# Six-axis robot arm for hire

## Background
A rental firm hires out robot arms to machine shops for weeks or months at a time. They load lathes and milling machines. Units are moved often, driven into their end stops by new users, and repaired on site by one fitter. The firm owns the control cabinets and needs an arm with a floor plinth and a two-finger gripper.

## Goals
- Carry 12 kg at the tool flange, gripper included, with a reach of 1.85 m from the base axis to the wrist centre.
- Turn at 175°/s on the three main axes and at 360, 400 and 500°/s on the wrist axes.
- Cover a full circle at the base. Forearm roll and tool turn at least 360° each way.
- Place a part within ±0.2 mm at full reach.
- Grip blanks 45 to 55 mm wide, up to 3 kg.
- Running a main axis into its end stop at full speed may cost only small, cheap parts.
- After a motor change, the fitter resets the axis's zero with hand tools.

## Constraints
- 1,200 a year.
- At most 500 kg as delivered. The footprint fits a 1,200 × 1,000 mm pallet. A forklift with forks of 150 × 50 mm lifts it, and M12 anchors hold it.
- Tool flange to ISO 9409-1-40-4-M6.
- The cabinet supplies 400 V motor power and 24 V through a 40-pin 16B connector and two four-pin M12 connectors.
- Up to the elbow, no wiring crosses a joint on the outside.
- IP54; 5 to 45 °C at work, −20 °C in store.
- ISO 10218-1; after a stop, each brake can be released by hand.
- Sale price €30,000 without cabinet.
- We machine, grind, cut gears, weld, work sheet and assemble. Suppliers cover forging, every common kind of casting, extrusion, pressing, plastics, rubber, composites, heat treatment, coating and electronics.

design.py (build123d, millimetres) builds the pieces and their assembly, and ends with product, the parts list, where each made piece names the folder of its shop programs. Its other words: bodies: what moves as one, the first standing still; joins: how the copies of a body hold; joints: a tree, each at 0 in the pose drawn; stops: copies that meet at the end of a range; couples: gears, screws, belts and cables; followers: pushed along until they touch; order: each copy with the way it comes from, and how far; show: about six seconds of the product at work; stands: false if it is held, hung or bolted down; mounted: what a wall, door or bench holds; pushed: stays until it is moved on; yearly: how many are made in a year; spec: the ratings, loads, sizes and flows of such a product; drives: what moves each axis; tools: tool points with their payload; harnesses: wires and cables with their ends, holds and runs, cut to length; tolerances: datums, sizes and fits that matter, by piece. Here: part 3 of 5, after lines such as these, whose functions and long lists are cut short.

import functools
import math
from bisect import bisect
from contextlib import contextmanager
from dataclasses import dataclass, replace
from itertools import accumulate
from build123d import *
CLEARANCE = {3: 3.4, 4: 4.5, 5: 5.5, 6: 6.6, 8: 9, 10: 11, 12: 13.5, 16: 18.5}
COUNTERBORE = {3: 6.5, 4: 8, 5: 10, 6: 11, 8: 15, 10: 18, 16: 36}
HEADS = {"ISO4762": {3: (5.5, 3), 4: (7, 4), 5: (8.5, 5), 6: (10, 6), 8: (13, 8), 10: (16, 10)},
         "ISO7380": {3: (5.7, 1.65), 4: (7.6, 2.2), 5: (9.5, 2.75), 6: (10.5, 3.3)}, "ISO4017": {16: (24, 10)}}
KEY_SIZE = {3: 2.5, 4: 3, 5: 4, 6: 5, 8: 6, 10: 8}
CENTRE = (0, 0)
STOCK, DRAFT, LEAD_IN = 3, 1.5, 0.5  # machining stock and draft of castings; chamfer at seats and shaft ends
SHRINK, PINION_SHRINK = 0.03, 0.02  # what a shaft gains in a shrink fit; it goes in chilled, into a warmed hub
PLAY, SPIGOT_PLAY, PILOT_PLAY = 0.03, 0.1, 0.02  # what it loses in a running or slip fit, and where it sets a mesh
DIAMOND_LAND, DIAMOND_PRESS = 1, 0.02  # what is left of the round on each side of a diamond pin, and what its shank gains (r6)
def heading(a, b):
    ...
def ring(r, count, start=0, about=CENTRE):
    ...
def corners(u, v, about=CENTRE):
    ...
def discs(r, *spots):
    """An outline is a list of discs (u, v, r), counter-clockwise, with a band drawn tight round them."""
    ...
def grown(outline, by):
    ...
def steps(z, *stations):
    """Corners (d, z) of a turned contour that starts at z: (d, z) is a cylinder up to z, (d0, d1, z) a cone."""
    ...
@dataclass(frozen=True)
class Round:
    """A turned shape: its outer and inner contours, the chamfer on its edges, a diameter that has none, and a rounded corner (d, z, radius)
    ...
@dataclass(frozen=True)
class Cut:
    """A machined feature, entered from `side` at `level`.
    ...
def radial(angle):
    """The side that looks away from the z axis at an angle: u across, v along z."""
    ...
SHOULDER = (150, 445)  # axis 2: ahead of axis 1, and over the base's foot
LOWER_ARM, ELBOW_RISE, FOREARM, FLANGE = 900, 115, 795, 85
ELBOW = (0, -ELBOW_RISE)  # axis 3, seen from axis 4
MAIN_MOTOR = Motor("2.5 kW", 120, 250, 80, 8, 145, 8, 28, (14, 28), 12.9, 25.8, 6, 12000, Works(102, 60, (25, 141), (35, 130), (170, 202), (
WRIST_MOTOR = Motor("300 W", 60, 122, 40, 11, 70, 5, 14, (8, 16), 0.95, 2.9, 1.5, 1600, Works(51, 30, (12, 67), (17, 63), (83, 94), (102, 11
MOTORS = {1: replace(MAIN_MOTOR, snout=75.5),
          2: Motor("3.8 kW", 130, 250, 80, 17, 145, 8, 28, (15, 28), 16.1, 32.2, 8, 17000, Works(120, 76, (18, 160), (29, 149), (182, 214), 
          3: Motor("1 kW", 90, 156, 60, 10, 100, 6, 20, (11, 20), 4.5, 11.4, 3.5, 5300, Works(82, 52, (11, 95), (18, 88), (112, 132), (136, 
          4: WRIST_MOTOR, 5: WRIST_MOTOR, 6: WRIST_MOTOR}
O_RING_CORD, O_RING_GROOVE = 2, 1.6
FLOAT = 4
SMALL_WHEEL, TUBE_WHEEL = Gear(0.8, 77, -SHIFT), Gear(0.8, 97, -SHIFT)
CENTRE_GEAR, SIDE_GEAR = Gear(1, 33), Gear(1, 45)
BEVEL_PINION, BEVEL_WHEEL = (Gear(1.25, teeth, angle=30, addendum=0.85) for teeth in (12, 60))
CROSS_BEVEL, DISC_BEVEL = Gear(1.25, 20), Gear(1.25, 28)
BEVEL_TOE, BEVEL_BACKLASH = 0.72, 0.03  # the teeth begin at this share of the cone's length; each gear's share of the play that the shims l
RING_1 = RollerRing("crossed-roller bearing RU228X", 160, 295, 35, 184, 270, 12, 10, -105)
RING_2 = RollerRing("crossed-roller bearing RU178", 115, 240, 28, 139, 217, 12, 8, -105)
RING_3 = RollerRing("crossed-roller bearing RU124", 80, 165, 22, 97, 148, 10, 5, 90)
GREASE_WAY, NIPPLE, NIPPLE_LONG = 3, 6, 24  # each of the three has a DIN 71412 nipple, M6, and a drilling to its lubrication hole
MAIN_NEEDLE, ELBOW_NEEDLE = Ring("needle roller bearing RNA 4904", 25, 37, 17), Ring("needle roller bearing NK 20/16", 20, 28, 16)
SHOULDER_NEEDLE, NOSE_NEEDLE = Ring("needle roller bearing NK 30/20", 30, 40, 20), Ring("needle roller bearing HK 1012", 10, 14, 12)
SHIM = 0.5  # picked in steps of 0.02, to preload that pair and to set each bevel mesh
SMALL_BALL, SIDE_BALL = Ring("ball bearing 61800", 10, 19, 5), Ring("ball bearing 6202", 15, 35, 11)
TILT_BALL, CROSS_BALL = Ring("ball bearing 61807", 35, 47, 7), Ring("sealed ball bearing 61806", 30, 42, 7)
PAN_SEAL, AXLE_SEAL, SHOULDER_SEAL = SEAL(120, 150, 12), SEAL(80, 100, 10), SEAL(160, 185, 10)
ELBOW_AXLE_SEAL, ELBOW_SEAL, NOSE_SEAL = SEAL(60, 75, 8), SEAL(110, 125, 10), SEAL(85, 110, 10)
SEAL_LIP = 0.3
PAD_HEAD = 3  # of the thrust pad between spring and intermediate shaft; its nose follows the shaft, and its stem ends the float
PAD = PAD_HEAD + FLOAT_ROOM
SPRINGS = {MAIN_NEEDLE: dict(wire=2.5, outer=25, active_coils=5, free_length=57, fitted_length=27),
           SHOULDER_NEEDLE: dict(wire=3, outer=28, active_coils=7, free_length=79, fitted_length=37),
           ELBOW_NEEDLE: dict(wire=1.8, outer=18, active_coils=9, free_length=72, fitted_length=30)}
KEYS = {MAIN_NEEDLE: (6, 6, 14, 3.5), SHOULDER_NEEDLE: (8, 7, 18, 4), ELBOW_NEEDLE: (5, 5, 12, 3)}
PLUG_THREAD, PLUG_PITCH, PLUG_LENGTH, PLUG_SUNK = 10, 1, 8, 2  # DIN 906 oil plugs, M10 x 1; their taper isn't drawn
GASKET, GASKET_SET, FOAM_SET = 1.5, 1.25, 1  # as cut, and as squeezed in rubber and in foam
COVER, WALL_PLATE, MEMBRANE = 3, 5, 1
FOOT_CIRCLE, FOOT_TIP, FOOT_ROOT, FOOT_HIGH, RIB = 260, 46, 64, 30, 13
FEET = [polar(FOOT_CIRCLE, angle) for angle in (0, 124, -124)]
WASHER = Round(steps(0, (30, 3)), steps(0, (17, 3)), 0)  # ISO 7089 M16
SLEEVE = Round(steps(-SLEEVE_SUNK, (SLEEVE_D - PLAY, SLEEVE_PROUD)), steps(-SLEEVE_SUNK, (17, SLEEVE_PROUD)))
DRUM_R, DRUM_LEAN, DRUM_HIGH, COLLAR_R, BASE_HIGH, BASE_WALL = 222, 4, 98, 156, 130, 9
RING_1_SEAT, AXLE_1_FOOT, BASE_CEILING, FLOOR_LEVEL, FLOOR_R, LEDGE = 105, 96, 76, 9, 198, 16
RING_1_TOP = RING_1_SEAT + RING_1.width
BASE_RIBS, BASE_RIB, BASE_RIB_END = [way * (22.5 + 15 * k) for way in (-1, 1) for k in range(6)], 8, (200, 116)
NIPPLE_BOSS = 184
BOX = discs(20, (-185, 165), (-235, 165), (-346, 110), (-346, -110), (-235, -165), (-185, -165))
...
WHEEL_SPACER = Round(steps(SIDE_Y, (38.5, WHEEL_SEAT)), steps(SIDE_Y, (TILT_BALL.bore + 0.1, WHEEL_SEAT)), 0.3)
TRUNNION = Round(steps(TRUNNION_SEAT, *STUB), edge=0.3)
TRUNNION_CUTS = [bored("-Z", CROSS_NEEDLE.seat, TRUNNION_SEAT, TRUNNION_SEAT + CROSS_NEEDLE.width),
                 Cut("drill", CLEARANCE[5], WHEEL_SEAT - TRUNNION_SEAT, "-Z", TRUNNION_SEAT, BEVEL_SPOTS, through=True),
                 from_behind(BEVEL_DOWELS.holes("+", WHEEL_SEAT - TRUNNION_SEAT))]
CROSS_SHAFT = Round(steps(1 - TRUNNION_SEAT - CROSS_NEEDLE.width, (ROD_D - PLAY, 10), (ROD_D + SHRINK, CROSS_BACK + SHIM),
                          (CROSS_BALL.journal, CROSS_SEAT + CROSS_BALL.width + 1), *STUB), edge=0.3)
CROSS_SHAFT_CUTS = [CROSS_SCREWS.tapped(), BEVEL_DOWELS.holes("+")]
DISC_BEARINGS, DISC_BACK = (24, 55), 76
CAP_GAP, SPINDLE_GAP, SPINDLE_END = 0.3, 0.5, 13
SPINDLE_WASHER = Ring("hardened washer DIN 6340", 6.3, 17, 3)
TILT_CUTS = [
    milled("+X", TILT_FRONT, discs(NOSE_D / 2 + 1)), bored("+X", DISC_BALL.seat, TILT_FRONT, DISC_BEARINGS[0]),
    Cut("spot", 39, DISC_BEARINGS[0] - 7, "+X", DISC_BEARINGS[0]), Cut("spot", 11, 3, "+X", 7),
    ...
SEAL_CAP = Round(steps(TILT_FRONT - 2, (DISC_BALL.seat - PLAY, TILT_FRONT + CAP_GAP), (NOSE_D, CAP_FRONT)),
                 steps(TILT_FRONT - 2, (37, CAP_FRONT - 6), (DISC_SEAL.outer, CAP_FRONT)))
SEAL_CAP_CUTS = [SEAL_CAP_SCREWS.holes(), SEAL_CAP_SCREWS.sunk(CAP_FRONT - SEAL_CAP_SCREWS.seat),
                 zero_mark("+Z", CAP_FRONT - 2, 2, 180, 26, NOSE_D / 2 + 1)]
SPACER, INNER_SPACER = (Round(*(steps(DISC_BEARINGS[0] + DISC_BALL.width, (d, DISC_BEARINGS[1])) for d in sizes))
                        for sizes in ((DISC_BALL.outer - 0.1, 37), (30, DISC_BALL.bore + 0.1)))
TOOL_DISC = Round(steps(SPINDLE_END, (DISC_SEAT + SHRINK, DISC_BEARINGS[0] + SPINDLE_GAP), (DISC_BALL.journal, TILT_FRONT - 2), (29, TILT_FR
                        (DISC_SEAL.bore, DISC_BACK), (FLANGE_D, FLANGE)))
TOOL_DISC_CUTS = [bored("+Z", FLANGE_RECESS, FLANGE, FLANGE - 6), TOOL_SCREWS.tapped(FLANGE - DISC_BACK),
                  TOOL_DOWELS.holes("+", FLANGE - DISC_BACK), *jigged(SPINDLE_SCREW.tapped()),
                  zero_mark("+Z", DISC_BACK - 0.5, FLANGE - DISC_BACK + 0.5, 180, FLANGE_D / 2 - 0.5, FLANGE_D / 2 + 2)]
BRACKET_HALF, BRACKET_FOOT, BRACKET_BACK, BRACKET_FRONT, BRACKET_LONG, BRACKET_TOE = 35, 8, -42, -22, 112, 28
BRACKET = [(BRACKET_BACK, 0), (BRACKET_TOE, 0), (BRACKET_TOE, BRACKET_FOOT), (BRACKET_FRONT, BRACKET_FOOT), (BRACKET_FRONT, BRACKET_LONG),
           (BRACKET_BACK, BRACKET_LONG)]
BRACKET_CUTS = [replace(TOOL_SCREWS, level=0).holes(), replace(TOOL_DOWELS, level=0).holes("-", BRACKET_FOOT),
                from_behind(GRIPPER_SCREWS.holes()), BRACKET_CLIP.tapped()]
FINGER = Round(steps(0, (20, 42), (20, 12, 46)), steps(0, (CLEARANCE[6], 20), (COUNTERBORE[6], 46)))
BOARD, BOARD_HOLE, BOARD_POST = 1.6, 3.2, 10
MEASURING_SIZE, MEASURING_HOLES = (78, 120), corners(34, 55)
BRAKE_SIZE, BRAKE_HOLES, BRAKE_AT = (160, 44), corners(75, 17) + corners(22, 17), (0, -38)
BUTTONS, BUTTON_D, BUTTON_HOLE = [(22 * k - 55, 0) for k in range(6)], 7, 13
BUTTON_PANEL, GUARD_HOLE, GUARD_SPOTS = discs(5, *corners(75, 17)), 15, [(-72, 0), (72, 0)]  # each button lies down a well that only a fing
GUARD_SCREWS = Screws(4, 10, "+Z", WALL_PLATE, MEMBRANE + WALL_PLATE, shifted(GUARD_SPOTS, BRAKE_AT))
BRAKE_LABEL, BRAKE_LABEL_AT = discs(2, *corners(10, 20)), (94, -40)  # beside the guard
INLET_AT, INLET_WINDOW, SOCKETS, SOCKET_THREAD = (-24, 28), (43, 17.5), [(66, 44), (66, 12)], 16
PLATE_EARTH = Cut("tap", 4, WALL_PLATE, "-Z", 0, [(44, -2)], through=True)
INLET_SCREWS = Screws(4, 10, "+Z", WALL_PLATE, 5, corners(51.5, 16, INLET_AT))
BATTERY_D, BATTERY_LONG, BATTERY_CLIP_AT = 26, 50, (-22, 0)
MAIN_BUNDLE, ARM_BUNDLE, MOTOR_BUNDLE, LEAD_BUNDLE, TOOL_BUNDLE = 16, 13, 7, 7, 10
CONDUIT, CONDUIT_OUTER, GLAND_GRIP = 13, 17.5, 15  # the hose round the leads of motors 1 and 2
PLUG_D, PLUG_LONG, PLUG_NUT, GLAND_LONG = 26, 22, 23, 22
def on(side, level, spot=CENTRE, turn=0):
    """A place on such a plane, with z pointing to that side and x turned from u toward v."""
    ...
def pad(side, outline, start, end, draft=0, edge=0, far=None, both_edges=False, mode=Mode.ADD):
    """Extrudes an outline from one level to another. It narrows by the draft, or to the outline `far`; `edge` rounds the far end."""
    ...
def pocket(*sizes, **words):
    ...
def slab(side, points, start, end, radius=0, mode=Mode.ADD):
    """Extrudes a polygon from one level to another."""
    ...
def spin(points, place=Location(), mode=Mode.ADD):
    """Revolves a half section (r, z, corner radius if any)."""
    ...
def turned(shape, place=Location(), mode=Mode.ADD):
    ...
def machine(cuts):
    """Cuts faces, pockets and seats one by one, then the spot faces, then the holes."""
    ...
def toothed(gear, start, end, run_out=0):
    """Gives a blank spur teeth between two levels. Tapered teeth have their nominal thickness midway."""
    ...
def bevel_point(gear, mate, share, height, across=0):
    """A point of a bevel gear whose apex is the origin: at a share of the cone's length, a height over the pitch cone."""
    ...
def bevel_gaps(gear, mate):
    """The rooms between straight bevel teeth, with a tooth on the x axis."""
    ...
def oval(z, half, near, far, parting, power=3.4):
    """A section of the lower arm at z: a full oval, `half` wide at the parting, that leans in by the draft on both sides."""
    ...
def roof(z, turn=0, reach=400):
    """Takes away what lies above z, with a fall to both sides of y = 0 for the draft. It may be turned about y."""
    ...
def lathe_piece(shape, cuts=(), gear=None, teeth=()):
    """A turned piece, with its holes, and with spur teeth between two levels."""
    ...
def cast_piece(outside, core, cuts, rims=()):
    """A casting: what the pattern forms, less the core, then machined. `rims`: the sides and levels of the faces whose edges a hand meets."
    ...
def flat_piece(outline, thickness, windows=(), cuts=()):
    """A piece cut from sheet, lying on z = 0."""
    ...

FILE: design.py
def base_foot():
    """A foot on the x axis: a pad between two ribs that fall from the drum."""
    plan = [(DRUM_R - 50, 0, FOOT_ROOT), (FOOT_CIRCLE, 0, FOOT_TIP)]
    bay = discs(8, (DRUM_R, FOOT_ROOT - RIB - 18), (DRUM_R, RIB + 18 - FOOT_ROOT), (330, RIB + 18 - FOOT_TIP), (330, FOOT_TIP - RIB - 18))
    with BuildPart() as foot:
        pad("Z", plan, -STOCK, BASE_HIGH, DRAFT)
        slab("Y", [(COLLAR_R + 4, -STOCK), (350, -STOCK), (350, FOOT_HIGH + 2), (FOOT_CIRCLE + 22, FOOT_HIGH + 2),
                   (DRUM_R - 18, DRUM_HIGH + 14, 10), (COLLAR_R + 4, DRUM_HIGH + 18)],
             -FOOT_ROOT - 1, FOOT_ROOT + 1, mode=Mode.INTERSECT)
        pocket("Z", bay, FOOT_HIGH + 2, BASE_HIGH, far=[(u - 9, v, r + 3) for u, v, r in bay])
    return foot.part


def base_rib():
    """A rib on the x axis, from the collar down the drum's shoulder."""
    end, low = BASE_RIB_END
    with BuildPart() as rib:
        pad("Z", discs(BASE_RIB / 2 + 1, (COLLAR_R - 2, 0), (end - BASE_RIB / 2, 0)), DRUM_HIGH + 2, BASE_HIGH, 3)
        slab("Y", [(COLLAR_R - 8, BASE_HIGH - 1), (COLLAR_R + 6, BASE_HIGH - 1), (end + 2, low), (end + 2, BASE_HIGH), (COLLAR_R - 8, BASE_HIGH)],
             -BASE_RIB, BASE_RIB, mode=Mode.SUBTRACT)
    return rib.part


def base_outside():
    with BuildPart() as outside:
        spin([(0, -STOCK), (DRUM_R, -STOCK), (DRUM_R - DRUM_LEAN, DRUM_HIGH, 16), (COLLAR_R, BASE_HIGH), (RING_1.outer / 2 - STOCK, BASE_HIGH),
              (RING_1.outer / 2 - STOCK - 1, RING_1_SEAT + 2), (0, RING_1_SEAT + 2)])
        pad("Z", BOX, -STOCK, 0)
        pad("Z", BOX, 0, BOX_HIGH, DRAFT, edge=10)
        foot = base_foot()
        with Locations([Rot(0, 0, heading(CENTRE, spot)) for spot in FEET]):
            add(foot)
        rib = base_rib()
        with Locations([Rot(0, 0, angle) for angle in BASE_RIBS]):
            add(rib)
        pad(Plane.XY.rotated((0, 0, RING_1.greased_at)), discs(2, *corners(13, 6, (NIPPLE_BOSS - 15, 0))), DRUM_HIGH + 16, BASE_HIGH - 0.5, DRAFT)
        for way in (-1, 1):  # fills the clefts between the rear feet and the box
            pad("Z", discs(8, (-166, way * 148), (-167, way * 140)), -STOCK, DRUM_HIGH, DRAFT, edge=3)
            pad("Z", discs(9, (-181, way * 183)), 0, 2 * FOOT_HIGH, DRAFT, edge=3)
        pad("Z", discs(STOP_BOSS_R, (STOP_AT, -STOP_SWING), (STOP_AT, STOP_SWING)), DRUM_HIGH - 10, STOP_BOSS, DRAFT, edge=3)
    return outside.part

def base_core():
    with BuildPart() as core:
        inside = DRUM_R - BASE_WALL - 4
        spin([(0, -STOCK), (FLOOR_R - LEDGE, -STOCK), (FLOOR_R - LEDGE, FLOOR_LEVEL + LEDGE), (inside, FLOOR_LEVEL + LEDGE, 5),
              (inside, DRUM_HIGH - 8, 8), (COLLAR_R + 6, DRUM_HIGH + 16, 5),
              (COLLAR_R, BASE_CEILING, 5), (CABLE_BORE / 2 + 1, BASE_CEILING, 4), (CABLE_BORE / 2 + 1, RING_1_SEAT + 2),
              (0, RING_1_SEAT + 2)])
        pad("Z", grown(BOX, -BASE_WALL), BASE_WALL + 1, BOX_HIGH - BASE_WALL, DRAFT, edge=4, both_edges=True)
        spin([(FLOOR_R - LEDGE, -STOCK), (FLOOR_R + 9, -STOCK), (FLOOR_R + 7, FLOOR_LEVEL + LEDGE), (FLOOR_R - LEDGE, FLOOR_LEVEL + LEDGE)],
             mode=Mode.SUBTRACT)
        walls = ((REAR_WALL, REAR_PLATE, REAR_WINDOW), (LEFT_WALL, SIDE_PLATE, SIDE_WINDOW), (RIGHT_WALL, SIDE_PLATE, SIDE_WINDOW))
        for wall, plate, _ in walls:
            pocket(wall, grown(plate, 20), -WINDOW_RIM, 0)
        for wall, _, window in walls:
            pad(wall, window, -WINDOW_RIM - 3, 1)
        pocket(RIGHT_WALL, discs(9, *BASE_EARTH.spots, (0, -90)), BASE_CLIP.level, BASE_CLIP.level - 16)
        pocket("Z", discs(STOP_BOSS_R + 4, (STOP_AT, -STOP_SWING), (STOP_AT, STOP_SWING)), BASE_HIGH, DRUM_HIGH - 14, edge=4)
    return core.part


def make_base():
    return cast_piece(base_outside(), base_core(), BASE_CUTS)


def make_sleeve():
    return lathe_piece(SLEEVE)


def make_stop_pin():
    return lathe_piece(STOP_PIN, STOP_PIN_CUTS)


def make_damper_pin():
    return lathe_piece(DAMPER_PIN)


def make_shoulder_crush_cup():
    return lathe_piece(*crush_cup(2))


def make_elbow_crush_cup():
    return lathe_piece(*crush_cup(3))


def holes(d, spots):
    return [discs(d / 2, spot) for spot in spots]


def tapped_sheet(d, spots, pitch=0):
    return Cut("tap", d, WALL_PLATE, "+Z", WALL_PLATE, spots, through=True, pitch=pitch)


# Pieces cut from sheet: outline, thickness, what the laser cuts out, what is drilled and tapped.
FLATS = {
    "Floor plate": (discs(FLOOR_R), COVER, holes(CLEARANCE[5], FLOOR_SCREWS.spots), []),
    "Connector plate": (REAR_PLATE, WALL_PLATE, [discs(3, *corners(INLET_WINDOW[0] - 3, INLET_WINDOW[1] - 3, INLET_AT)),
                                                 *holes(CLEARANCE[5], REAR_SPOTS), *holes(BUTTON_HOLE, shifted(BUTTONS, BRAKE_AT))],
                        [INLET_SCREWS.tapped(WALL_PLATE), tapped_sheet(3, shifted(BRAKE_HOLES, BRAKE_AT)),
                         tapped_sheet(SOCKET_THREAD, SOCKETS, 1), PLATE_EARTH, GUARD_SCREWS.tapped(WALL_PLATE)]),
    "Board plate": (SIDE_PLATE, WALL_PLATE, holes(CLEARANCE[5], SIDE_SPOTS), [tapped_sheet(3, MEASURING_HOLES)]),
    "Battery plate": (SIDE_PLATE, WALL_PLATE, holes(CLEARANCE[5], SIDE_SPOTS), [tapped_sheet(5, [BATTERY_CLIP_AT])]),
    "Hatch": (discs(HATCH_R), COVER, holes(CLEARANCE[5], HATCH_SPOTS), []),
    "Rear gasket": (REAR_PLATE, GASKET, [REAR_WINDOW, *holes(CLEARANCE[5], REAR_SPOTS)], []),
    "Side gasket": (SIDE_PLATE, GASKET, [SIDE_WINDOW, *holes(CLEARANCE[5], SIDE_SPOTS)], []),
    "Hatch gasket": (discs(HATCH_R), GASKET, [discs(HATCH_WINDOW), *holes(CLEARANCE[5], HATCH_SPOTS)], []),
    "Floor gasket": (discs(FLOOR_R), GASKET, [discs(FLOOR_R - LEDGE), *holes(CLEARANCE[5], FLOOR_SCREWS.spots)], []),
    **{name + " cap gasket": (discs(window + CAP_LIP), GASKET, [discs(window + 1), *holes(CLEARANCE[5], ring(window + 9, 6))], [])
       for name, window in (("Shoulder", HUB_2_WINDOW), ("Elbow", HUB_3_WINDOW))},
    "Button membrane": (BUTTON_PANEL, MEMBRANE, holes(CLEARANCE[4], GUARD_SPOTS), []),
    "Button guard": (BUTTON_PANEL, WALL_PLATE, [*holes(GUARD_HOLE, BUTTONS), *holes(CLEARANCE[5], GUARD_SPOTS)], []),
    "Bearing keeper": (discs(5, *KEEPER_SPOTS), KEEPER, [discs(TILT_BALL.outer / 2 - 2), *holes(CLEARANCE[3], KEEPER_SPOTS)], []),
    "Wheel shim": (discs(WHEEL_SPACER.outer[0][0] / 2), SHIM, [discs(BEVEL_BORE / 2 + 0.25), *holes(CLEARANCE[5], BEVEL_SPOTS + BEVEL_PINS)], [])}


def make_floor_plate():
    return flat_piece(*FLATS["Floor plate"])


def make_connector_plate():
    return flat_piece(*FLATS["Connector plate"])


def make_board_plate():
    return flat_piece(*FLATS["Board plate"])


def make_battery_plate():
    return flat_piece(*FLATS["Battery plate"])


def make_hatch():
    return flat_piece(*FLATS["Hatch"])


def make_rear_gasket():
    return flat_piece(*FLATS["Rear gasket"])


def make_side_gasket():
    return flat_piece(*FLATS["Side gasket"])


def make_hatch_gasket():
    return flat_piece(*FLATS["Hatch gasket"])


def make_floor_gasket():
    return flat_piece(*FLATS["Floor gasket"])


def make_shoulder_cap_gasket():
    return flat_piece(*FLATS["Shoulder cap gasket"])


def make_elbow_cap_gasket():
    return flat_piece(*FLATS["Elbow cap gasket"])


def make_button_membrane():
    return flat_piece(*FLATS["Button membrane"])


def make_button_guard():
    return flat_piece(*FLATS["Button guard"])


def bare_board(size, spots):
    with BuildPart() as board:
        with BuildSketch():
            Rectangle(*size)
            with Locations(spots):
                Circle(BOARD_HOLE / 2, mode=Mode.SUBTRACT)
        extrude(amount=BOARD)
    return board.part


def make_measuring_board():
    return bare_board(MEASURING_SIZE, MEASURING_HOLES)


def make_brake_board():
    return bare_board(BRAKE_SIZE, BRAKE_HOLES)


# ---------------------------------------------------------------- gear pan, frame and lids

def gear_pan_outside():
    under = PAN_TOP - PAN_FLANGE
    with BuildPart() as outside:
        pad("Z", grown(BELL, LIP), PAN_TOP + STOCK, under, DRAFT, edge=3)
        pad("Z", discs(PAN_R + 1), under, RING_1_TOP + 4, DRAFT, edge=5)
        pad("Z", [(*CENTRE, PAN_R - 1), (*SHAFT_1_AT, 31)], under, STAGES[1].foot - FLOAT - 5, DRAFT, edge=4)
        pad("Z", discs(RING_1.race / 2 - 4), RING_1_TOP + 4, RING_1_TOP - STOCK, 5)
        pad("Z", discs(RING_1.bore / 2 + STOCK), RING_1_TOP, PAN_FOOT - STOCK, 5)
        pad("Z", discs(8, (-STOP_AT - 12, 0), (-PAN_R + 5, 0)), under, BOX_HIGH + 3, DRAFT, edge=2)  # the lug that meets the stop pin
    return outside.part


def gear_pan_core():
    with BuildPart() as core:
        pad("Z", PAN_ROOM, PAN_TOP + STOCK, PAN_FLOOR, edge=2)
        pad("Z", discs(PAN_SEAL.bore / 2 + 4), PAN_FLOOR, PAN_FOOT - STOCK)
    return core.part


def make_gear_pan():
    return cast_piece(gear_pan_outside(), gear_pan_core(), PAN_CUTS)


def frame_outside():
    with BuildPart() as outside:
        pad("Z", grown(BELL, LIP), PAN_TOP - 2 * STOCK, CEILING + 1)
        roof(2 * STOCK - 0.5 - PAN_TOP, 180)
        roof(CEILING)
        pad("Z", BELL, PAN_TOP, BELL_TOP + 1, edge=10)
        roof(BELL_TOP)
        pad("Z", DECK, CEILING, DECK_TOP + 1, 6, edge=10)
        roof(DECK_TOP)
        pad("Z", [(SHAFT_1_AT[0], 0, 27), (*SHAFT_1_AT, 25)], CEILING, SPRING_BOSS + 1, edge=5)  # over the spring
        roof(SPRING_BOSS)
        pad("Z", PEDESTAL, CEILING, STAGES[1].motor + STOCK + 2)
        roof(STAGES[1].motor + STOCK + 1)
        pad("Y", FIN, 0, FRAME_LEFT + STOCK, DRAFT)
        pad("Y", FIN_FOOT, 0, FRAME_LEFT - 1, DRAFT)
        pad("Y", FIN, 0, FRAME_GAP[1], DRAFT, edge=12)
        pad("Y", CHEEK, 0, FRAME_GAP[0] - FRAME_WALL, DRAFT, edge=12)
        pad("Y", grown(BARREL, -0.5), 0, FRAME_RIGHT - STOCK, 1)
        pad("Y", discs(HATCH_R + 2, HATCH_AT), 0, HATCH_LEVEL - STOCK, 1)
    return outside.part


def frame_core():
    with BuildPart() as core:
        pad("Y", [(*SHOULDER, 116), (-46, 288, 34), (64, 288, 34)], *FRAME_GAP, edge=4, both_edges=True)  # the dry gap
        pocket("Y", discs(SHOULDER_NEEDLE.outer / 2 + 8, SHAFT_2_AT), *FRAME_GAP)
        pocket("Y", discs(10, *FRAME_CLIP.spots), FRAME_GAP[1], FRAME_CLIP.level, 5)
        pad("Z", [(0, -18, 48), (54, -6, 26), (38, 40, 26), (-16, 47, 26), (-62, 46, 26)], DRY_FLOOR, DECK_TOP - FRAME_WALL, edge=4)
        pad("Y", discs(HATCH_WINDOW, HATCH_AT), FRAME_GAP[0] + 5, HATCH_LEVEL - 10)
        pad("Z", discs(AXLE_SEAL.bore / 2 + 4), CEILING, DRY_FLOOR + 10)
        pad("Z", CHAMBER_1, PAN_TOP - 2 * STOCK, CEILING, edge=2)
        pad("Z", discs(MAIN_MOTOR.pilot / 2 + STOCK, MOTOR_1_AT), CEILING, DECK_TOP)
        pad("Z", discs(MAIN_MOTOR.pilot / 2 - STOCK, MOTOR_1_AT), DECK_TOP, STAGES[1].motor + STOCK + 2)
        pad("Z", discs(13, (-124, -14), (-88, -6), (-107, 22), (-128, 20)), CEILING, DECK_TOP - FRAME_WALL - 2, edge=4)
        pad("Y", FIRST_2, FRAME_LEFT + STOCK, FRAME_GAP[1] + FRAME_WALL, edge=3)
        pad("Y", discs(STAGES[2].hub[0] / 2 + 3.5, SHAFT_2_AT), FRAME_GAP[1] + FRAME_WALL, FRAME_GAP[1] + 5, edge=2)
        pad("Y", discs(TUNNEL_2 / 2 - 2.5, SHAFT_2_AT), FRAME_GAP[1] + FRAME_WALL, FRAME_GAP[0] - 15)
        pad("Y", CHAMBER_2, FRAME_RIGHT - STOCK, FRAME_GAP[0] - 9, edge=2)
        pocket("Y", discs(AXLE_SEAL.outer / 2 + 8, SHOULDER), FRAME_GAP[0], FRAME_GAP[0] - 12)
        pad("Y", discs(AXLE_SEAL.bore / 2 + 4, SHOULDER), FRAME_GAP[0], FRAME_GAP[0] - 12)
    return core.part


def make_frame():
    return cast_piece(frame_outside(), frame_core(), FRAME_CUTS, [("+Y", FRAME_LEFT), ("-Y", FRAME_RIGHT), ("-Z", PAN_TOP), ("+Z", STAGES[1].motor)])


def shoulder_motor_lid_outside():
    plate, flange = LID_2_FACE + 2, STAGES[2].motor + 2
    with BuildPart() as outside:
        pad("Y", FIN, FRAME_LEFT - STOCK, plate, DRAFT, edge=3)
        pad("Y", discs(BARREL_R - 0.5, SHOULDER), FRAME_LEFT, MOTOR_LID_RIM, DRAFT, edge=3)
        pocket("Y", discs(BARREL_R - 17, SHOULDER), MOTOR_LID_RIM, plate, 10, edge=4)
        pad("Y", discs(SHOULDER_NEEDLE.outer / 2 + 8, SHAFT_2_AT), FRAME_LEFT, MOTOR_LID_BOSS, 3, edge=5)
        pocket("Y", discs(SHOULDER_NEEDLE.bore / 2 - 1, SHAFT_2_AT), FRAME_LEFT - STOCK, MOTOR_LID_BOSS - 9, 3, edge=4)
        pad("Y", MOTOR_PAD_2, plate, flange, 5)
        pocket("Y", discs(MAIN_MOTOR.pilot / 2 - STOCK, SHOULDER), flange, FRAME_LEFT - STOCK, 3)
    return outside.part


def make_shoulder_motor_lid():
    return cast_piece(shoulder_motor_lid_outside(), None, MOTOR_LID_2_CUTS, [("-Y", FRAME_LEFT), ("+Y", STAGES[2].motor)])


def ring_lid_outside(axis):
    outline, inner, seat, seal = {2: (BARREL, FRAME_RIGHT, RING_2_SEAT, SHOULDER_SEAL), 3: (ELBOW_BARREL, ELBOW_RIGHT, RING_3_SEAT, ELBOW_SEAL)}[axis]
    at = outline[0][:2]
    with BuildPart() as outside:
        pad("Y", outline, inner + STOCK, seat - RECESS, DRAFT)
        for stop in LUGS[axis]:
            pad("Y", stop.lug(), inner + STOCK, LUG_TOPS[axis], 1)
        pocket("Y", discs(seal.bore / 2 + 4, at), seat - RECESS, inner + STOCK, 2)
    return outside.part


def make_shoulder_bearing_lid():
    return cast_piece(cast_piece(ring_lid_outside(2), None, ring_lid_cuts(2), [("+Y", FRAME_RIGHT)]), None, lug_cuts(2))


def make_elbow_bearing_lid():
    return cast_piece(ring_lid_outside(3), None, ring_lid_cuts(3) + lug_cuts(3))


# ---------------------------------------------------------------- gears, shafts and axles of axes 1 to 3

def make_base_axle():
    return lathe_piece(*axle(1))


def make_shoulder_axle():
    return lathe_piece(*axle(2))


def make_elbow_axle():
    return lathe_piece(*axle(3))


def make_main_liner():
    return lathe_piece(LINERS["Main liner"])


def make_elbow_liner():
    return lathe_piece(LINERS["Elbow liner"])


def make_main_final_wheel():
    return lathe_piece(*final_wheel(1))


def make_shoulder_final_wheel():
    return lathe_piece(*final_wheel(2))


def make_elbow_final_wheel():
    return lathe_piece(*final_wheel(3))


def make_base_pinion_shaft():
    return lathe_piece(*intermediate_shaft(1))


def make_shoulder_pinion_shaft():
    return lathe_piece(*intermediate_shaft(2))


def make_elbow_pinion_shaft():
    return lathe_piece(*intermediate_shaft(3))


def keyway(axis):
    """A hub's keyway: its width, and how far it reaches from the axis."""
    wide, high, _, deep = KEYS[STAGES[axis].needle]
    return wide, STAGES[axis].seat / 2 - deep + high + 0.3


def keyed_wheel(axis):
    shape, cuts, gear, teeth = intermediate_wheel(axis)
    wide, reach = keyway(axis)
    with BuildPart() as wheel:
        turned(shape)
        machine(cuts)
        with BuildSketch():
            Rectangle(reach, wide, align=(Align.MIN, Align.CENTER))
        extrude(amount=STAGES[axis].hub[1], mode=Mode.SUBTRACT)
        toothed(gear, *teeth)
    return wheel.part


def make_base_intermediate_wheel():
    return keyed_wheel(1)


def make_shoulder_intermediate_wheel():
    return keyed_wheel(2)


def make_elbow_intermediate_wheel():
    return keyed_wheel(3)


def make_main_pinion():
    return lathe_piece(*motor_pinion(1))


def make_shoulder_pinion():
    return lathe_piece(*motor_pinion(2))


def make_elbow_pinion():
    return lathe_piece(*motor_pinion(3))


def make_short_pinion():
    return lathe_piece(*motor_pinion(4))


def make_long_pinion():
    return lathe_piece(*motor_pinion(5))


def make_main_pilot_ring():
    return lathe_piece(*pilot_ring(1))


def make_elbow_pilot_ring():
    return lathe_piece(*pilot_ring(3))


def thrust_pad(needle):
    coils = SPRINGS[needle]
    return Round(steps(FLOAT - coils["fitted_length"], (coils["outer"] - 2 * coils["wire"] - 0.6, 0), (needle.bore + 1.8, PAD_HEAD),
                       (needle.bore / 2, PAD)), edge=0.3)


def make_main_thrust_pad():
    return lathe_piece(thrust_pad(MAIN_NEEDLE))


def make_shoulder_thrust_pad():
    return lathe_piece(thrust_pad(SHOULDER_NEEDLE))


def make_elbow_thrust_pad():
    return lathe_piece(thrust_pad(ELBOW_NEEDLE))


def tube(outer, bore, length):
    return lathe_piece(Round(steps(0, (outer, length)), steps(0, (bore, length)), 0))


def spring(wire, outer, fitted_length, **_):
    return tube(outer, outer - 2 * wire, fitted_length)


def make_main_spring():
    return spring(**SPRINGS[MAIN_NEEDLE])


def make_shoulder_spring():
    return spring(**SPRINGS[SHOULDER_NEEDLE])


def make_elbow_spring():
    return spring(**SPRINGS[ELBOW_NEEDLE])


# ---------------------------------------------------------------- lower arm

# each hub: its axis, radius, rim, cap seat, window, bearing, the bearing's face, its screws
HUBS = [(CENTRE, BARREL_R, HUB_2_RIM, HUB_2_CAP, HUB_2_WINDOW, RING_2, RING_2_FACE, HUB_2_SCREWS),
        (TOP, HUB_3_R, HUB_3_RIM, HUB_3_CAP, HUB_3_WINDOW, RING_3, RING_3_FACE, HUB_3_SCREWS)]


def lower_arm_outside():
    with BuildPart() as outside:
        loft([oval(*row, ARM_PARTING) for row in ARM_ROWS])
        for at, r, rim, cap, window, bearing, seat, _ in HUBS:
            spin([(0, cap - STOCK), (window + CAP_LIP, cap - STOCK), (r - 1.5, cap + (r - window - CAP_LIP) / 2 - STOCK, 16),
                  (r, ARM_PARTING), (r - 1.5, rim), (0, rim)], on("+Y", 0, at))
            spin([(0, seat + STOCK), (bearing.race / 2 - 4, seat + STOCK), (bearing.race / 2 - 2, seat - 3),
                  (bearing.outer / 2 + 2, seat - 3, 2), (bearing.outer / 2 + 3, rim), (0, rim)],
                 on("+Y", 0, at), Mode.SUBTRACT)
        for at, level in DAMPERS:
            pad("Y", discs(DAMPER_D / 2 + 4, at), level - 20, level, 5, edge=2)
        pad("Y", discs(HATCH_R + 3, ARM_HATCH_AT), ARM_HATCH_LEVEL + 25, ARM_HATCH_LEVEL - STOCK, 5)
    return outside.part


def lower_arm_core():
    with BuildPart() as core:
        loft([oval(z, half - ARM_WALL, near - ARM_WALL, far + ARM_WALL, ARM_PARTING) for z, half, near, far in ARM_ROWS])
        for at, r, rim, cap, window, bearing, seat, screws in HUBS:
            floor = screws.seat - 2
            pocket("Y", discs(r - 3, at), rim, floor)
            spin([(0, cap + 12), (window + CAP_LIP - 2, cap + 12), (r - 12, cap + (r - window - CAP_LIP) / 2 + 7, 6),
                  (r - 12, floor - 0.5, 3), (0, floor - 0.5)], on("+Y", 0, at))
            pocket("Y", discs(window + CAP_LIP, at), cap - 20, cap + 13)
            pad("Y", discs(window, at), cap + 20, cap - 10)
            pad("Y", discs(HUB_MOUTH[bearing] / 2, at), floor - 1, seat + STOCK)
        for at, level in DAMPERS:
            pocket("Y", discs(DAMPER_PIN_D / 2 + 8, at), level, level - DAMPER_SET - 5, 3, edge=3)
        pocket("Y", discs(10, *ARM_CLIP.spots, *ARM_EARTH.spots), HUB_3_RIM, ARM_CLIP_LEVEL, 3)
        pocket("Y", discs(HATCH_R + 1, ARM_HATCH_AT), ARM_HATCH_LEVEL, ARM_HATCH_LEVEL + 17)
        pad("Y", discs(HATCH_WINDOW, ARM_HATCH_AT), ARM_HATCH_LEVEL + 25, ARM_HATCH_LEVEL - STOCK)
    return core.part


def make_lower_arm():
    return cast_piece(lower_arm_outside(), lower_arm_core(), ARM_CUTS)


def cap_crown(window, inset=0):
    """The outside of a hub cap, from its rim to its axis; less the wall, its inside."""
    return [(window + CAP_LIP - 0.1, CAP_WALL - inset), (window + 1 - inset / 3, CAP_WALL - inset, 3 + inset),
            (window - 12 - inset / 3, CAP_HIGH - inset, 12 - inset), (0, CAP_HIGH - inset)]


def cap_form(window):
    with BuildPart() as form:
        spin([(0, 0), (window + CAP_LIP, 0), *cap_crown(window)])
    return form.part


def hub_cap(window):
    with BuildPart() as cap:
        spin([(window + CAP_LIP, 0), *cap_crown(window), *cap_crown(window, CAP_WALL)[:0:-1]])
        with BuildSketch(), PolarLocations(window + 9, 6):
            Circle(CLEARANCE[5] / 2)
        extrude(amount=CAP_WALL, mode=Mode.SUBTRACT)
    return cap.part


def make_shoulder_cap():
    return hub_cap(HUB_2_WINDOW)


def make_elbow_cap():
    return hub_cap(HUB_3_WINDOW)


# ---------------------------------------------------------------- elbow

def elbow_housing_outside():
    deck = discs(4, *corners(90, 6.5, (HOOD_REAR + 91, (ELBOW_DECK + 4 + DECK_UNDER) / 2)))
    with BuildPart() as outside:
        for side in (-1, 1):
            pad("Y", deck, 0, side * 105.5, 1.1)
        pad("Z", discs(HOOD_EDGE + 2, *corners(100, 92, (HOOD_REAR + 110, 0))), 0, DECK_UNDER - 1, mode=Mode.INTERSECT)
        pad("X", SECTION, MOTOR_WALL - STOCK - 1, ELBOW_FRONT + STOCK + 1, edge=14)
        spin([(0, 100), (50, 100), (NOSE_COLLAR / 2, 140, 12), (NOSE_COLLAR / 2, ELBOW_FRONT + STOCK + 1), (0, ELBOW_FRONT + STOCK + 1)],
             on("+X", 0))
        for x, way in ((MOTOR_WALL - STOCK - 1, -1), (ELBOW_FRONT + STOCK + 1, 1)):  # the stock on the two end faces has the draft
            slab("Z", [(x, 0), (x - way * 2.2, 110), (x + way, 110), (x + way, -110), (x - way * 2.2, -110)], ELBOW_DECK + 1 if way < 0
                 else -100, 120, mode=Mode.SUBTRACT)
        pad("Y", ELBOW_FIN, 0, ELBOW_LEFT + STOCK, DRAFT)
        pad("Y", ELBOW_FIN, 0, ELBOW_GAP[1], DRAFT, edge=8)
        pad("Y", ELBOW_CHEEK, 0, ELBOW_GAP[0] - ELBOW_WALL, 1, edge=8)
        pad("Y", grown(ELBOW_BARREL, 1), 0, ELBOW_RIGHT - STOCK, 1)
        for at in UNIT_SCREWS.spots:
            pad("Y", discs(9, at), UNIT_LEVEL - 10, UNIT_LEVEL, 5)
    return outside.part

def elbow_housing_core():
    with BuildPart() as core:
        pad("X", grown(SECTION, -ELBOW_WALL), *GEAR_ROOM, edge=3, both_edges=True)
        pocket("X", discs(12, LEAD_AT, (LEAD_AT[0] - 25, LEAD_AT[1] + 25)), *GEAR_ROOM)
        for at in UNIT_SCREWS.spots:
            pocket("Y", discs(8, at), UNIT_LEVEL, UNIT_LEVEL - 19, edge=3)
        spin([(0, 120), (44, 120), (ELBOW_MOUTH / 2, 145, 5), (ELBOW_MOUTH / 2, ELBOW_FRONT + STOCK + 1), (0, ELBOW_FRONT + STOCK + 1)],
             on("+X", 0))
        pad("Y", [(*ELBOW, 76), (-80, -56, 20)], *ELBOW_GAP, edge=3, both_edges=True)  # the dry gap
        pocket("Y", discs(ELBOW_NEEDLE.outer / 2 + 7, SHAFT_3_AT), *ELBOW_GAP)
        pad("Y", ELBOW_FIRST, ELBOW_LEFT + STOCK, ELBOW_GAP[1] + ELBOW_WALL, edge=2)
        pad("Y", discs(STAGES[3].hub[0] / 2 + 3.5, SHAFT_3_AT), ELBOW_GAP[1] + ELBOW_WALL, ELBOW_GAP[1] + 5, edge=1.5)
        pad("Y", discs(TUNNEL_3 / 2 - 2, SHAFT_3_AT), ELBOW_GAP[1] + ELBOW_WALL, ELBOW_GAP[0] - 13)
        pad("Y", discs(ELBOW_AXLE_SEAL.bore / 2 + 3, ELBOW), ELBOW_GAP[0], ELBOW_GAP[0] - 10)
        pad("Y", CHAMBER_3, ELBOW_RIGHT - STOCK, ELBOW_GAP[0] - 10, edge=2)
    return core.part


def make_elbow_housing():
    return cast_piece(elbow_housing_outside(), elbow_housing_core(), ELBOW_CUTS,
                      [("-Y", ELBOW_RIGHT), ("+Y", ELBOW_LEFT), ("+X", ELBOW_FRONT), ("+Z", ELBOW_DECK)])


def elbow_motor_lid_outside():
    with BuildPart() as outside:
        pad("Y", ELBOW_FIN, ELBOW_LEFT - STOCK, LID_FACE, DRAFT)
        pad("Y", MOTOR_PAD_3, LID_FACE, STAGES[3].motor + 2, 5)
        pad("Y", discs(18, SHAFT_3_AT), LID_FACE, LID_3_BOSS, 3, edge=5)
        pocket("Y", discs(MOTORS[3].pilot / 2 - STOCK, ELBOW), STAGES[3].motor + 2, ELBOW_LEFT - STOCK, 3)
    return outside.part


def make_elbow_motor_lid():
    return cast_piece(elbow_motor_lid_outside(), None, MOTOR_LID_3_CUTS)


def hood_form(inset=0, past=-FOAM_SET):
    """The solid that the hood's outside encloses; with an inset, its inside. It runs `past` the motor wall and the deck."""
    top = SECTION[3][1] + SECTION[3][2]
    with BuildPart() as form:
        pad("X", grown(SECTION, -inset), MOTOR_WALL + past, HOOD_REAR + inset, edge=HOOD_EDGE - inset)
        split(bisect_by=Plane.XY.offset(ELBOW_DECK - past))
        pad("Z", discs(20 - 1.4 * inset, *CREASE), top - 12, top + 3 - inset, 45, edge=2)
        fillet(form.new_edges, HOOD_FILLET + inset)
        floor, r = HOOD_SCREWS.seat - inset, HOOD_WELL + inset
        mouth = r + (top - floor) * math.tan(math.radians(HOOD_LEAN + DRAFT))
        for at in HOOD_POSTS:  # the screws' wells
            spin([(0, 0), (r, 0, HOOD_FILLET + inset), (mouth, top - floor), (0, top - floor)], on("+Z", floor, at), Mode.SUBTRACT)
            if inset:
                fillet(form.new_edges, HOOD_FILLET)
    return form.part


def make_hood():
    with BuildPart() as hood:
        add(hood_form())
        add(hood_form(HOOD_WALL, 1), mode=Mode.SUBTRACT)
        machine([HOOD_SCREWS.holes()])
    return hood.part


def motor_cover_form(inset=0):
    with BuildPart() as form:
        pad("Y", grown(BULGE_FOOT, -inset), LID_FACE + FOAM_SET, BULGE_Y - inset, edge=HOOD_EDGE - inset, far=grown(BULGE_END, -inset))
        for at in BULGE_POSTS:  # the screws' wells
            pocket("+Y", discs(BULGE_WELL + inset, at), BULGE_SCREWS.seat - inset, BULGE_Y + 1, -2 * DRAFT)
    return form.part


def make_motor_cover():
    with BuildPart() as cover:
        add(motor_cover_form())
        add(motor_cover_form(HOOD_WALL), mode=Mode.SUBTRACT)
        machine([BULGE_SCREWS.holes()])
    return cover.part


# ---------------------------------------------------------------- axis 4 and forearm

def make_nose():
    return lathe_piece(NOSE, NOSE_CUTS)


def make_forearm():
    with BuildPart() as forearm:
        turned(FOREARM_SHAPE)
        turned(Round(FOREARM_HOLLOW, edge=0), mode=Mode.SUBTRACT)
        machine(FOREARM_CUTS)
    return forearm.part


def make_forearm_wheel():
    return lathe_piece(*WHEEL_4)


def make_forearm_pinion_shaft():
    return lathe_piece(*SHAFT_4)


SPURS = {"Small wheel": spur(SMALL_WHEEL, ROD_D, 15, SMALL_HUB), "Tube wheel": spur(TUBE_WHEEL, TUBE_SEAT, 30, TUBE_HUB),
         "Tube gear": spur(CENTRE_GEAR, TUBE_SEAT, 0, SPUR_WIDE), "Rod gear": spur(CENTRE_GEAR, ROD_D, 17, SPUR_WIDE + 2 - ROD_END_PLAY),
         "Side gear": spur(SIDE_GEAR, SIDE_SEAT, 16, SIDE_HUB, 2)}


def make_small_wheel():
    return lathe_piece(*SPURS["Small wheel"])


def make_tube_wheel():
    return lathe_piece(*SPURS["Tube wheel"])


def make_tube_gear():
    return lathe_piece(*SPURS["Tube gear"])


def make_rod_gear():
    return lathe_piece(*SPURS["Rod gear"])


def make_side_gear():
    return lathe_piece(*SPURS["Side gear"])


def make_drive_tube():
    return lathe_piece(DRIVE_TUBE)


def make_drive_rod():
    return lathe_piece(DRIVE_ROD)


# ---------------------------------------------------------------- wrist

def wrist_lid_outside():
    rear = WRIST_FACE - FOREARM
    with BuildPart() as outside:
        pad("X", grown(FORK_SECTION, 0.2), FORK_REAR + STOCK, FORK_REAR - 6, DRAFT)
        pad("X", grown(FORK_SECTION, 0.2 - 9 * math.tan(math.radians(DRAFT))), FORK_REAR - 6, rear, far=LID_SECTION)
        pad("X", LID_SECTION, rear, rear - STOCK, 5)
        pocket("X", discs(CENTRE_GEAR.tip / 2 + 2.5), rear - STOCK, FORK_REAR + STOCK, 2)
    return outside.part


def make_wrist_lid():
    return cast_piece(wrist_lid_outside(), None, WRIST_LID_CUTS)


def fork_outside():
    end = FORK_HALF + STOCK
    with BuildPart() as outside:
        pad("X", FORK_SECTION, FORK_REAR - STOCK, 0, far=FORK_NECK)
        slab("Y", [(FORK_REAR - STOCK, 0), (FORK_REAR - 1.5, FORK_R), (FORK_REAR - 5, FORK_R), (FORK_REAR - 5, -FORK_R),
                   (FORK_REAR - 1.5, -FORK_R)], -end, end, mode=Mode.SUBTRACT)
        for way in (-1, 1):  # room for the tilt housing's nose
            pocket("Z", discs(6, *corners(-THROAT_REAR / 2 - 6, THROAT_HALF - 6, (THROAT_REAR / 2, 0))), way * THROAT_FLOOR,
                   way * FORK_R, -5)
        spin([(0, -end - 0.5), (FORK_R, -end + 1, 9), (FORK_R, end - 1, 9), (0, end + 0.5)], on("+Y", 0))
    return outside.part


def fork_core():
    with BuildPart() as core:
        pad("Y", discs(TILT_R + 3), -FORK_GAP, FORK_GAP, edge=2, both_edges=True)
        pad("Y", discs(19), -BEVEL_FLOOR, BEVEL_FLOOR)
        for way in (-1, 1):
            pad("Y", discs(FORK_MOUTH / 2), way * (FORK_HALF + STOCK + 1), way * BEVEL_FLOOR, edge=2)
        pad("X", discs(SIDE_GEAR.tip / 2 + 1.5, *SIDES_AT), FORK_REAR - STOCK, SPUR_FLOOR, edge=2)
        pad("X", discs(16), SPUR_FLOOR, -62, edge=5)
    return core.part


def make_fork():
    return cast_piece(fork_outside(), fork_core(), FORK_CUTS)


def tilt_housing_outside():
    with BuildPart() as outside:
        for way in (-1, 1):
            pad("Y", discs(TILT_R), 0, way * TILT_HALF, DRAFT, edge=3)
            pad("Y", discs(6, *corners(20, 21, (36, 0))), 0, way * TILT_HALF, DRAFT, edge=3)
        spin([(0, FORK_R + 1), (NOSE_D / 2, FORK_R + 3, 2), (NOSE_D / 2, TILT_FRONT + STOCK + 1), (0, TILT_FRONT + STOCK + 1)], on("+X", 0))
        roof(TILT_FRONT + STOCK, 90)
    return outside.part


def make_tilt_housing():
    return cast_piece(tilt_housing_outside(), None, TILT_CUTS)


def make_side_shaft():
    return lathe_piece(SIDE_SHAFT, SIDE_SHAFT_CUTS)


def make_trunnion():
    return lathe_piece(TRUNNION, TRUNNION_CUTS)


def make_cross_shaft():
    return lathe_piece(CROSS_SHAFT, CROSS_SHAFT_CUTS)


def bevel_blank(name):
    """Gear, mate, turned shape and holes of a bevel gear, about its cone's apex."""
    gear, mate = {"Bevel pinion": (BEVEL_PINION, BEVEL_WHEEL), "Bevel wheel": (BEVEL_WHEEL, BEVEL_PINION),
                  "Cross bevel": (CROSS_BEVEL, DISC_BEVEL), "Disc bevel": (DISC_BEVEL, CROSS_BEVEL)}[name]
    toe, heel = (bevel_point(gear, mate, share, gear.module * gear.addendum) for share in (BEVEL_TOE, 1))
    front, rim = round(toe.Z, 2), round(2 * heel.X, 2)
    behind, inner = {
        "Bevel pinion": ([(rim, -SIDE_END), (PINION_SHANK + SHRINK, PINION_REACH - SIDE_END)], []),
        "Bevel wheel": ([(rim, BEVEL_BACK)], [(round(2 * toe.X) - 0.5, BEVEL_WEB), (BEVEL_BORE, BEVEL_BACK)]),
        "Cross bevel": ([(rim, CROSS_BACK)], [(ROD_D, CROSS_BACK)]),
        "Disc bevel": ([(rim, 17), (29, DISC_BEARINGS[0])],
                       [(SPINDLE_WASHER.outer + 1, SPINDLE_END - SPINDLE_GAP), (DISC_SEAT, DISC_BEARINGS[0])])}[name]
    bolts = [Cut("drill", CLEARANCE[5], BEVEL_BACK - BEVEL_WEB, "+Z", BEVEL_BACK, BEVEL_SPOTS, through=True),
             replace(BEVEL_DOWELS, level=BEVEL_BACK).holes("+", BEVEL_BACK - BEVEL_WEB)]
    return gear, mate, Round(steps(front, (round(2 * toe.X, 2), rim, round(heel.Z, 2)), *behind), steps(front, *inner), 0.3,
                             rim), bolts * (gear == BEVEL_WHEEL)


def bevel_gear(gear, mate, shape, cuts):
    with BuildPart() as piece:
        turned(shape)
        machine(cuts)
        add(bevel_gaps(gear, mate), mode=Mode.SUBTRACT, clean=False)
    return piece.part


def make_bevel_pinion():
    return bevel_gear(*bevel_blank("Bevel pinion"))


def make_bevel_wheel():
    return bevel_gear(*bevel_blank("Bevel wheel"))


def make_cross_bevel():
    return bevel_gear(*bevel_blank("Cross bevel"))


def make_disc_bevel():
    return bevel_gear(*bevel_blank("Disc bevel"))


def make_wheel_spacer():
    return lathe_piece(WHEEL_SPACER)


def make_wheel_shim():
    return flat_piece(*FLATS["Wheel shim"])


def make_bearing_keeper():
    return flat_piece(*FLATS["Bearing keeper"])


def make_seal_cap():
    return lathe_piece(SEAL_CAP, SEAL_CAP_CUTS)


def make_bearing_spacer():
    return lathe_piece(SPACER)


def make_inner_spacer():
    return lathe_piece(INNER_SPACER)


def make_tool_disc():
    return lathe_piece(TOOL_DISC, TOOL_DISC_CUTS)


def make_tool_bracket():
    with BuildPart() as bracket:
        with BuildSketch(Plane.YZ):
            Polygon(*BRACKET, align=None)
        extrude(amount=BRACKET_HALF, both=True)
        machine(BRACKET_CUTS)
    return bracket.part


def make_finger():
    return lathe_piece(FINGER)


# ---------------------------------------------------------------- bought parts

def hexagon(flats, start, end, mode=Mode.ADD):
    slab("Z", ring(flats / math.sqrt(3), 6), start, end, mode=mode)


def make_screw(d, length, standard="ISO4762"):
    across, high = HEADS[standard][d]
    head = {"ISO4762": [(across / 2, 0), (across / 2, high)], "ISO7380": [(across / 2, 0), (across / 2, high / 5), (across / 4, high)],
            "ISO4017": [(d / 2, high)]}[standard]
    with BuildPart() as screw:
        spin([(0, -length), (d / 2, -length), *[(d / 2, 0)] * (standard != "ISO4017"), *head, (0, high)])
        if standard == "ISO4017":
            hexagon(across, 0, high)
        else:
            hexagon(KEY_SIZE[d] * (1 if standard == "ISO4762" else 0.75), high / 2, high, Mode.SUBTRACT)
    return screw.part


def make_tie_rod():
    return lathe_piece(Round(steps(-TIE_ROD, (STOPS[3][0].screw, 0))))


def make_dowel(d, length):
    return lathe_piece(Round(steps(0, (d, length)), edge=d / 10))


def make_stop_dowel():
    with BuildPart() as dowel:
        add(make_dowel(STOP_DOWEL.d, STOP_DOWEL.length))
        machine([PULL_THREAD])
    return dowel.part


def make_diamond_pin(d, length):
    """A round shank, and a head that is relieved along x and bears on two lands along y."""
    land, waist = DIAMOND_LAND / 2, (DIAMOND_LAND + d * math.tan(math.radians(30))) / 2
    with BuildPart() as pin:
        turned(Round(steps(0, (d + DIAMOND_PRESS, length / 2 - LEAD_IN), (d - PILOT_PLAY, length)), edge=d / 10))
        for way in (-1, 1):
            flats = [(way * u, way * v) for u, v in ((land, d / 2), (waist, 0), (land, -d / 2), (d, -d / 2), (d, d / 2))]
            slab("Z", flats, length / 2 - LEAD_IN, length, mode=Mode.SUBTRACT)
    return pin.part


def make_washer():
    return lathe_piece(WASHER)


def make_key(needle):
    wide, high, long, _ = KEYS[needle]
    with BuildPart() as key:
        with BuildSketch():
            SlotOverall(long, wide, rotation=90)
        extrude(amount=high)
    return key.part


def make_bearing_ring(bearing, part):
    """The outer ring, the inner ring or the cage of a bearing."""
    track, inner, outer = (bearing.bore + share * (bearing.outer - bearing.bore) for share in (0.2, 0.32, 0.7))
    near, far = bearing.width / 4, 3 * bearing.width / 4
    groove = lambda rim, floor: steps(0, (rim, near - 0.02), (floor, far + 0.02), (rim, bearing.width))
    race = groove(outer, outer + 1) if bearing == SIDE_BALL else steps(0, (outer, near), (track + 0.1, far), (outer, bearing.width))
    return lathe_piece({"outer": Round(steps(0, (bearing.outer, bearing.width)), race, 0),
                        "cage": Round(steps(near, (outer + 0.9, far)), steps(near, (track + 0.1, far)), 0),
                        "inner": Round(groove(inner, track), steps(0, (bearing.bore, bearing.width)), 0)}[part])


def make_needles(bearing):
    return tube(bearing.outer, bearing.bore, bearing.width)


def make_roller_ring(bearing, part):
    race = lambda gap: steps(0, (bearing.race + gap, bearing.width))
    through = lambda d, circle, start=0: Cut("drill", d, bearing.width, "+Z", bearing.width, ring(circle / 2, bearing.holes, start),
                                             through=True)
    grease = Cut("drill", GREASE_WAY, (bearing.outer - bearing.bore) / 2 + 1, radial(bearing.greased_at), bearing.outer / 2,
                 [(0, bearing.width / 2)], through=True)
    if part == "outer":
        bolts = through(CLEARANCE[bearing.screw], bearing.outer_circle)
        sunk = replace(bolts, kind="spot", size=HEADS["ISO4762"][bearing.screw][0] + 1, depth=bearing.width - bearing.grip)
        return lathe_piece(Round(steps(0, (bearing.outer, bearing.width)), race(0.1)), [bolts, sunk, *[grease] * (bearing == RING_1)])
    cuts = [through(bearing.screw, bearing.inner_circle, 15)] if bearing == RING_1 else [through(CLEARANCE[bearing.screw], bearing.inner_circle), grease]
    return lathe_piece(Round(race(0), steps(0, (bearing.bore, bearing.width))), cuts)


def make_seal(seal):
    lip, rim, wall = seal.bore / 2 - SEAL_LIP, seal.outer / 2, min(seal.width / 4, (seal.outer - seal.bore) / 6)
    with BuildPart() as piece:
        spin([(lip + 0.8, 0), (rim, 0), (rim, seal.width), (rim - wall, seal.width), (rim - wall, wall), (lip + 0.8 + wall, wall),
              (lip + wall, seal.width - 1), (lip + 0.6, seal.width - 1), (lip, seal.width - 2)])
    return piece.part


def make_end_cap():
    return lathe_piece(Round(steps(0, (END_CAP.outer, END_CAP.width)),
                             steps(0, (END_CAP.outer - 6, END_CAP.width - 2.5), (0, END_CAP.width))))


def make_oil_plug():
    with BuildPart() as plug:
        turned(Round(steps(-PLUG_LENGTH, (PLUG_THREAD, 0))))
        hexagon(5, -4, 0, Mode.SUBTRACT)
    return plug.part


def make_core_plug():
    return lathe_piece(CORE_PLUG)


def make_grease_nipple():
    with BuildPart() as nipple:
        turned(Round(steps(-5.5, (NIPPLE, NIPPLE_LONG - 7), (4.5, NIPPLE_LONG - 5), (4.5, 6.5, NIPPLE_LONG - 3), (6.5, 4, NIPPLE_LONG)), edge=0))
        hexagon(7, 0, NIPPLE_LONG - 8)
    return nipple.part


def make_shim(shim):
    return tube(shim.outer, shim.bore + 0.1, shim.width)


def make_damper():
    return tube(DAMPER_D, DAMPER_PIN_D - 0.3, DAMPER_HIGH)


def make_stop_buffer():
    return tube(STOP_D, STOP_NECK - 0.3, STOP_BUFFER)


def make_bumper():
    screws = replace(BUMPER_SCREWS, side="+Z")
    with BuildPart() as bumper:
        pad("Z", BUMPER, 0, BUMPER_HIGH, edge=4)
        machine([screws.holes(), screws.sunk(BUMPER_HIGH)])
    return bumper.part


def make_rating_plate():
    wall = [(DRUM_R - DRUM_LEAN * (z + STOCK) / (DRUM_HIGH + STOCK), z) for z in RATING_LEVELS]
    with BuildPart() as plate:
        with BuildSketch(Plane.XZ):
            Polygon(*[(r + RATING_PLATE, z) for r, z in wall], *wall[::-1], align=None)
        revolve(axis=Axis.Z, revolution_arc=RATING_ANGLES[1] - RATING_ANGLES[0])
    return plate.part

def make_brake_label():
    return flat_piece(BRAKE_LABEL, RATING_PLATE)


def make_hood_seal():
    with BuildPart() as seal:
        add(hood_form(past=GASKET - FOAM_SET))
        add(hood_form(HOOD_WALL, 1), mode=Mode.SUBTRACT)
        with Locations((MOTOR_WALL - FOAM_SET, 0, ELBOW_DECK + FOAM_SET)):
            Box(300, 300, 300, align=(Align.MAX, Align.CENTER, Align.MIN), mode=Mode.SUBTRACT)
    return seal.part


def make_cover_seal():
    with BuildPart() as seal:
        pad("Y", BULGE_FOOT, LID_FACE + FOAM_SET, LID_FACE + FOAM_SET - GASKET)
        pocket("Y", grown(BULGE_FOOT, -HOOD_WALL), BULGE_Y, ELBOW_LEFT)
    return seal.part


def motor_rings(motor):
    """What lies round a motor's shaft: outside, bore, length, and the levels at which copies begin."""
    works, span = motor.works, lambda start, end: (end - start, [start])
    return {"stator": (works.room, works.core + 1, *span(*works.stator)),
            "bearing": (2 * motor.shaft, motor.shaft + 0.06, motor.shaft / 2, [motor.seal_floor + 2, works.stator[1] + 4]),
            "brake": (works.room, motor.shaft + 1, *span(*works.brake)),
            "resolver": (motor.square / 2, motor.shaft + 1, *span(*works.resolver))}


def motor_sockets(motor):
    """The mouths of a motor's sockets: one round one for all its wires, or one for power and brake and one for the resolver."""
    if motor.square >= MAIN_MOTOR.square:
        return [on("+X", motor.square / 2 + 3, (0, motor.length - 26))]
    if motor == WRIST_MOTOR:
        return [on("+Z", motor.length + 1, (0, v)) for v in (-11, 11)]
    return [on("+X", motor.square / 2 + 1, (-15, motor.length - back), 90) for back in (55, 30)]


def make_motor_case(motor):
    half, works, rings, bolts = motor.square / 2, motor.works, motor_rings(motor), motor.screws("+Z", 0, CENTRE)
    seat, _, wide, (front, rear) = rings["bearing"]
    flat, r = 0.66 * half, half / 8
    section = discs(r, *[spot for a, b in ((1, 1), (-1, 1), (-1, -1), (1, -1))
                         for spot in [(a * (half - r), b * flat), (a * flat, b * (half - r))][::a * b]])
    with BuildPart() as case:
        turned(Round(steps(-motor.snout, (motor.pilot - PLAY, -5.5), (motor.pilot - 2 * O_RING_GROOVE, -2.5), (motor.pilot - PLAY, 0)),
                     edge=0.3))
        pad("Z", discs(r, *corners(half - r, half - r)), 0, motor.flange)
        pad("Z", grown(section, -1), motor.flange, motor.cap)
        pad("Z", section, motor.cap, motor.length, edge=0.8 * r)
        for mouth in motor_sockets(motor):
            if motor.square >= MAIN_MOTOR.square:
                turned(Round(steps(-4, (PLUG_D + 4, 0), (PLUG_NUT, 8))), mouth)
            else:
                pad(Plane(mouth), discs(1, *corners(7.5, 5.5)), -4, 0)
        turned(Round(steps(-motor.snout, (motor.seal.outer, motor.seal_floor),
                           (motor.shaft + 1, front), (seat, front + wide), (motor.shaft + 4, works.stator[0] - 2),
                           (works.room, rear - 2), (motor.shaft + 4, rear), (seat, rear + wide), (motor.shaft + 4, works.brake[0]),
                           (works.room, works.resolver[0]), (motor.square / 2, works.resolver[1] + 3)), edge=0), mode=Mode.SUBTRACT)
        machine([bolts.holes(), bolts.sunk(motor.length)])
        for spot in corners(flat - 2, flat - 2) * (motor.square >= MAIN_MOTOR.square):  # the screws of its end cover
            pocket("Z", discs(COUNTERBORE[5] / 2 + 0.5, spot), motor.length, motor.length - 5)
            add(on("+Z", motor.length - 5, spot) * make_screw(5, 8))
    return case.part


def make_motor_rotor(motor):
    (start, end), (_, tail) = motor.works.magnets, motor.works.resolver
    bore, depth = motor.pinion_seat
    return lathe_piece(Round(steps(motor.shaft_end, (motor.shaft, start), (motor.works.core, end), (motor.shaft, tail)),
                             steps(motor.shaft_end, (bore, motor.shaft_end + depth + 1), (0, tail))))


def make_motor_ring(motor, part):
    return tube(*motor_rings(motor)[part][:3])


def make_o_ring(bore):
    with BuildPart() as o_ring:
        Torus((bore + O_RING_CORD) / 2, O_RING_CORD / 2)
    return o_ring.part


def clip_eye(bundle):
    """The middle of a P-clip's eye, whose axis lies along y; the screw stands at the origin."""
    return bundle / 2 + CLIP_WALL + 6.5, 0, bundle / 2 + CLIP_WALL


def make_clip(bundle):
    x, _, z = clip_eye(bundle)
    with BuildPart() as clip:
        pad("Z", discs(2, *corners(x / 2 + 1, CLIP_WIDE / 2 - 2, (x / 2 - 3, 0))), 0, CLIP_TAB)
        pad("Y", discs(z - 0.1, (x, z)), -CLIP_WIDE / 2, CLIP_WIDE / 2)
        pocket("Y", discs(bundle / 2, (x, z)), -CLIP_WIDE, CLIP_WIDE)
        pocket("Z", discs(CLEARANCE[5] / 2), 0, CLIP_TAB)
    return clip.part


def make_deck_clamp():
    return lathe_piece(Round(steps(-12, (DECK_CLAMP_D, 0), (DECK_CLAMP_D + 6, 2)), steps(-12, (ARM_BUNDLE, 2))))


def make_grommet():
    return lathe_piece(Round(steps(-6, (DUCT_D, 0), (DUCT_D + 4, 2)), steps(-6, (DUCT_D - 3, 2))))


def make_gland(thread, bundle, hose=0):
    with BuildPart() as gland:
        turned(Round(steps(-8, (thread, GLAND_LONG - 4), (thread, (hose or bundle) + 2.5, GLAND_LONG))))
        hexagon(thread + 3, 0, 4)
        hexagon(thread + 3, 7, GLAND_LONG - 6)
        pocket("Z", discs(bundle / 2), -8, GLAND_LONG)
        if hose:
            pocket("Z", discs(hose / 2), 2 * GLAND_GRIP - GLAND_LONG, GLAND_LONG)
    return gland.part
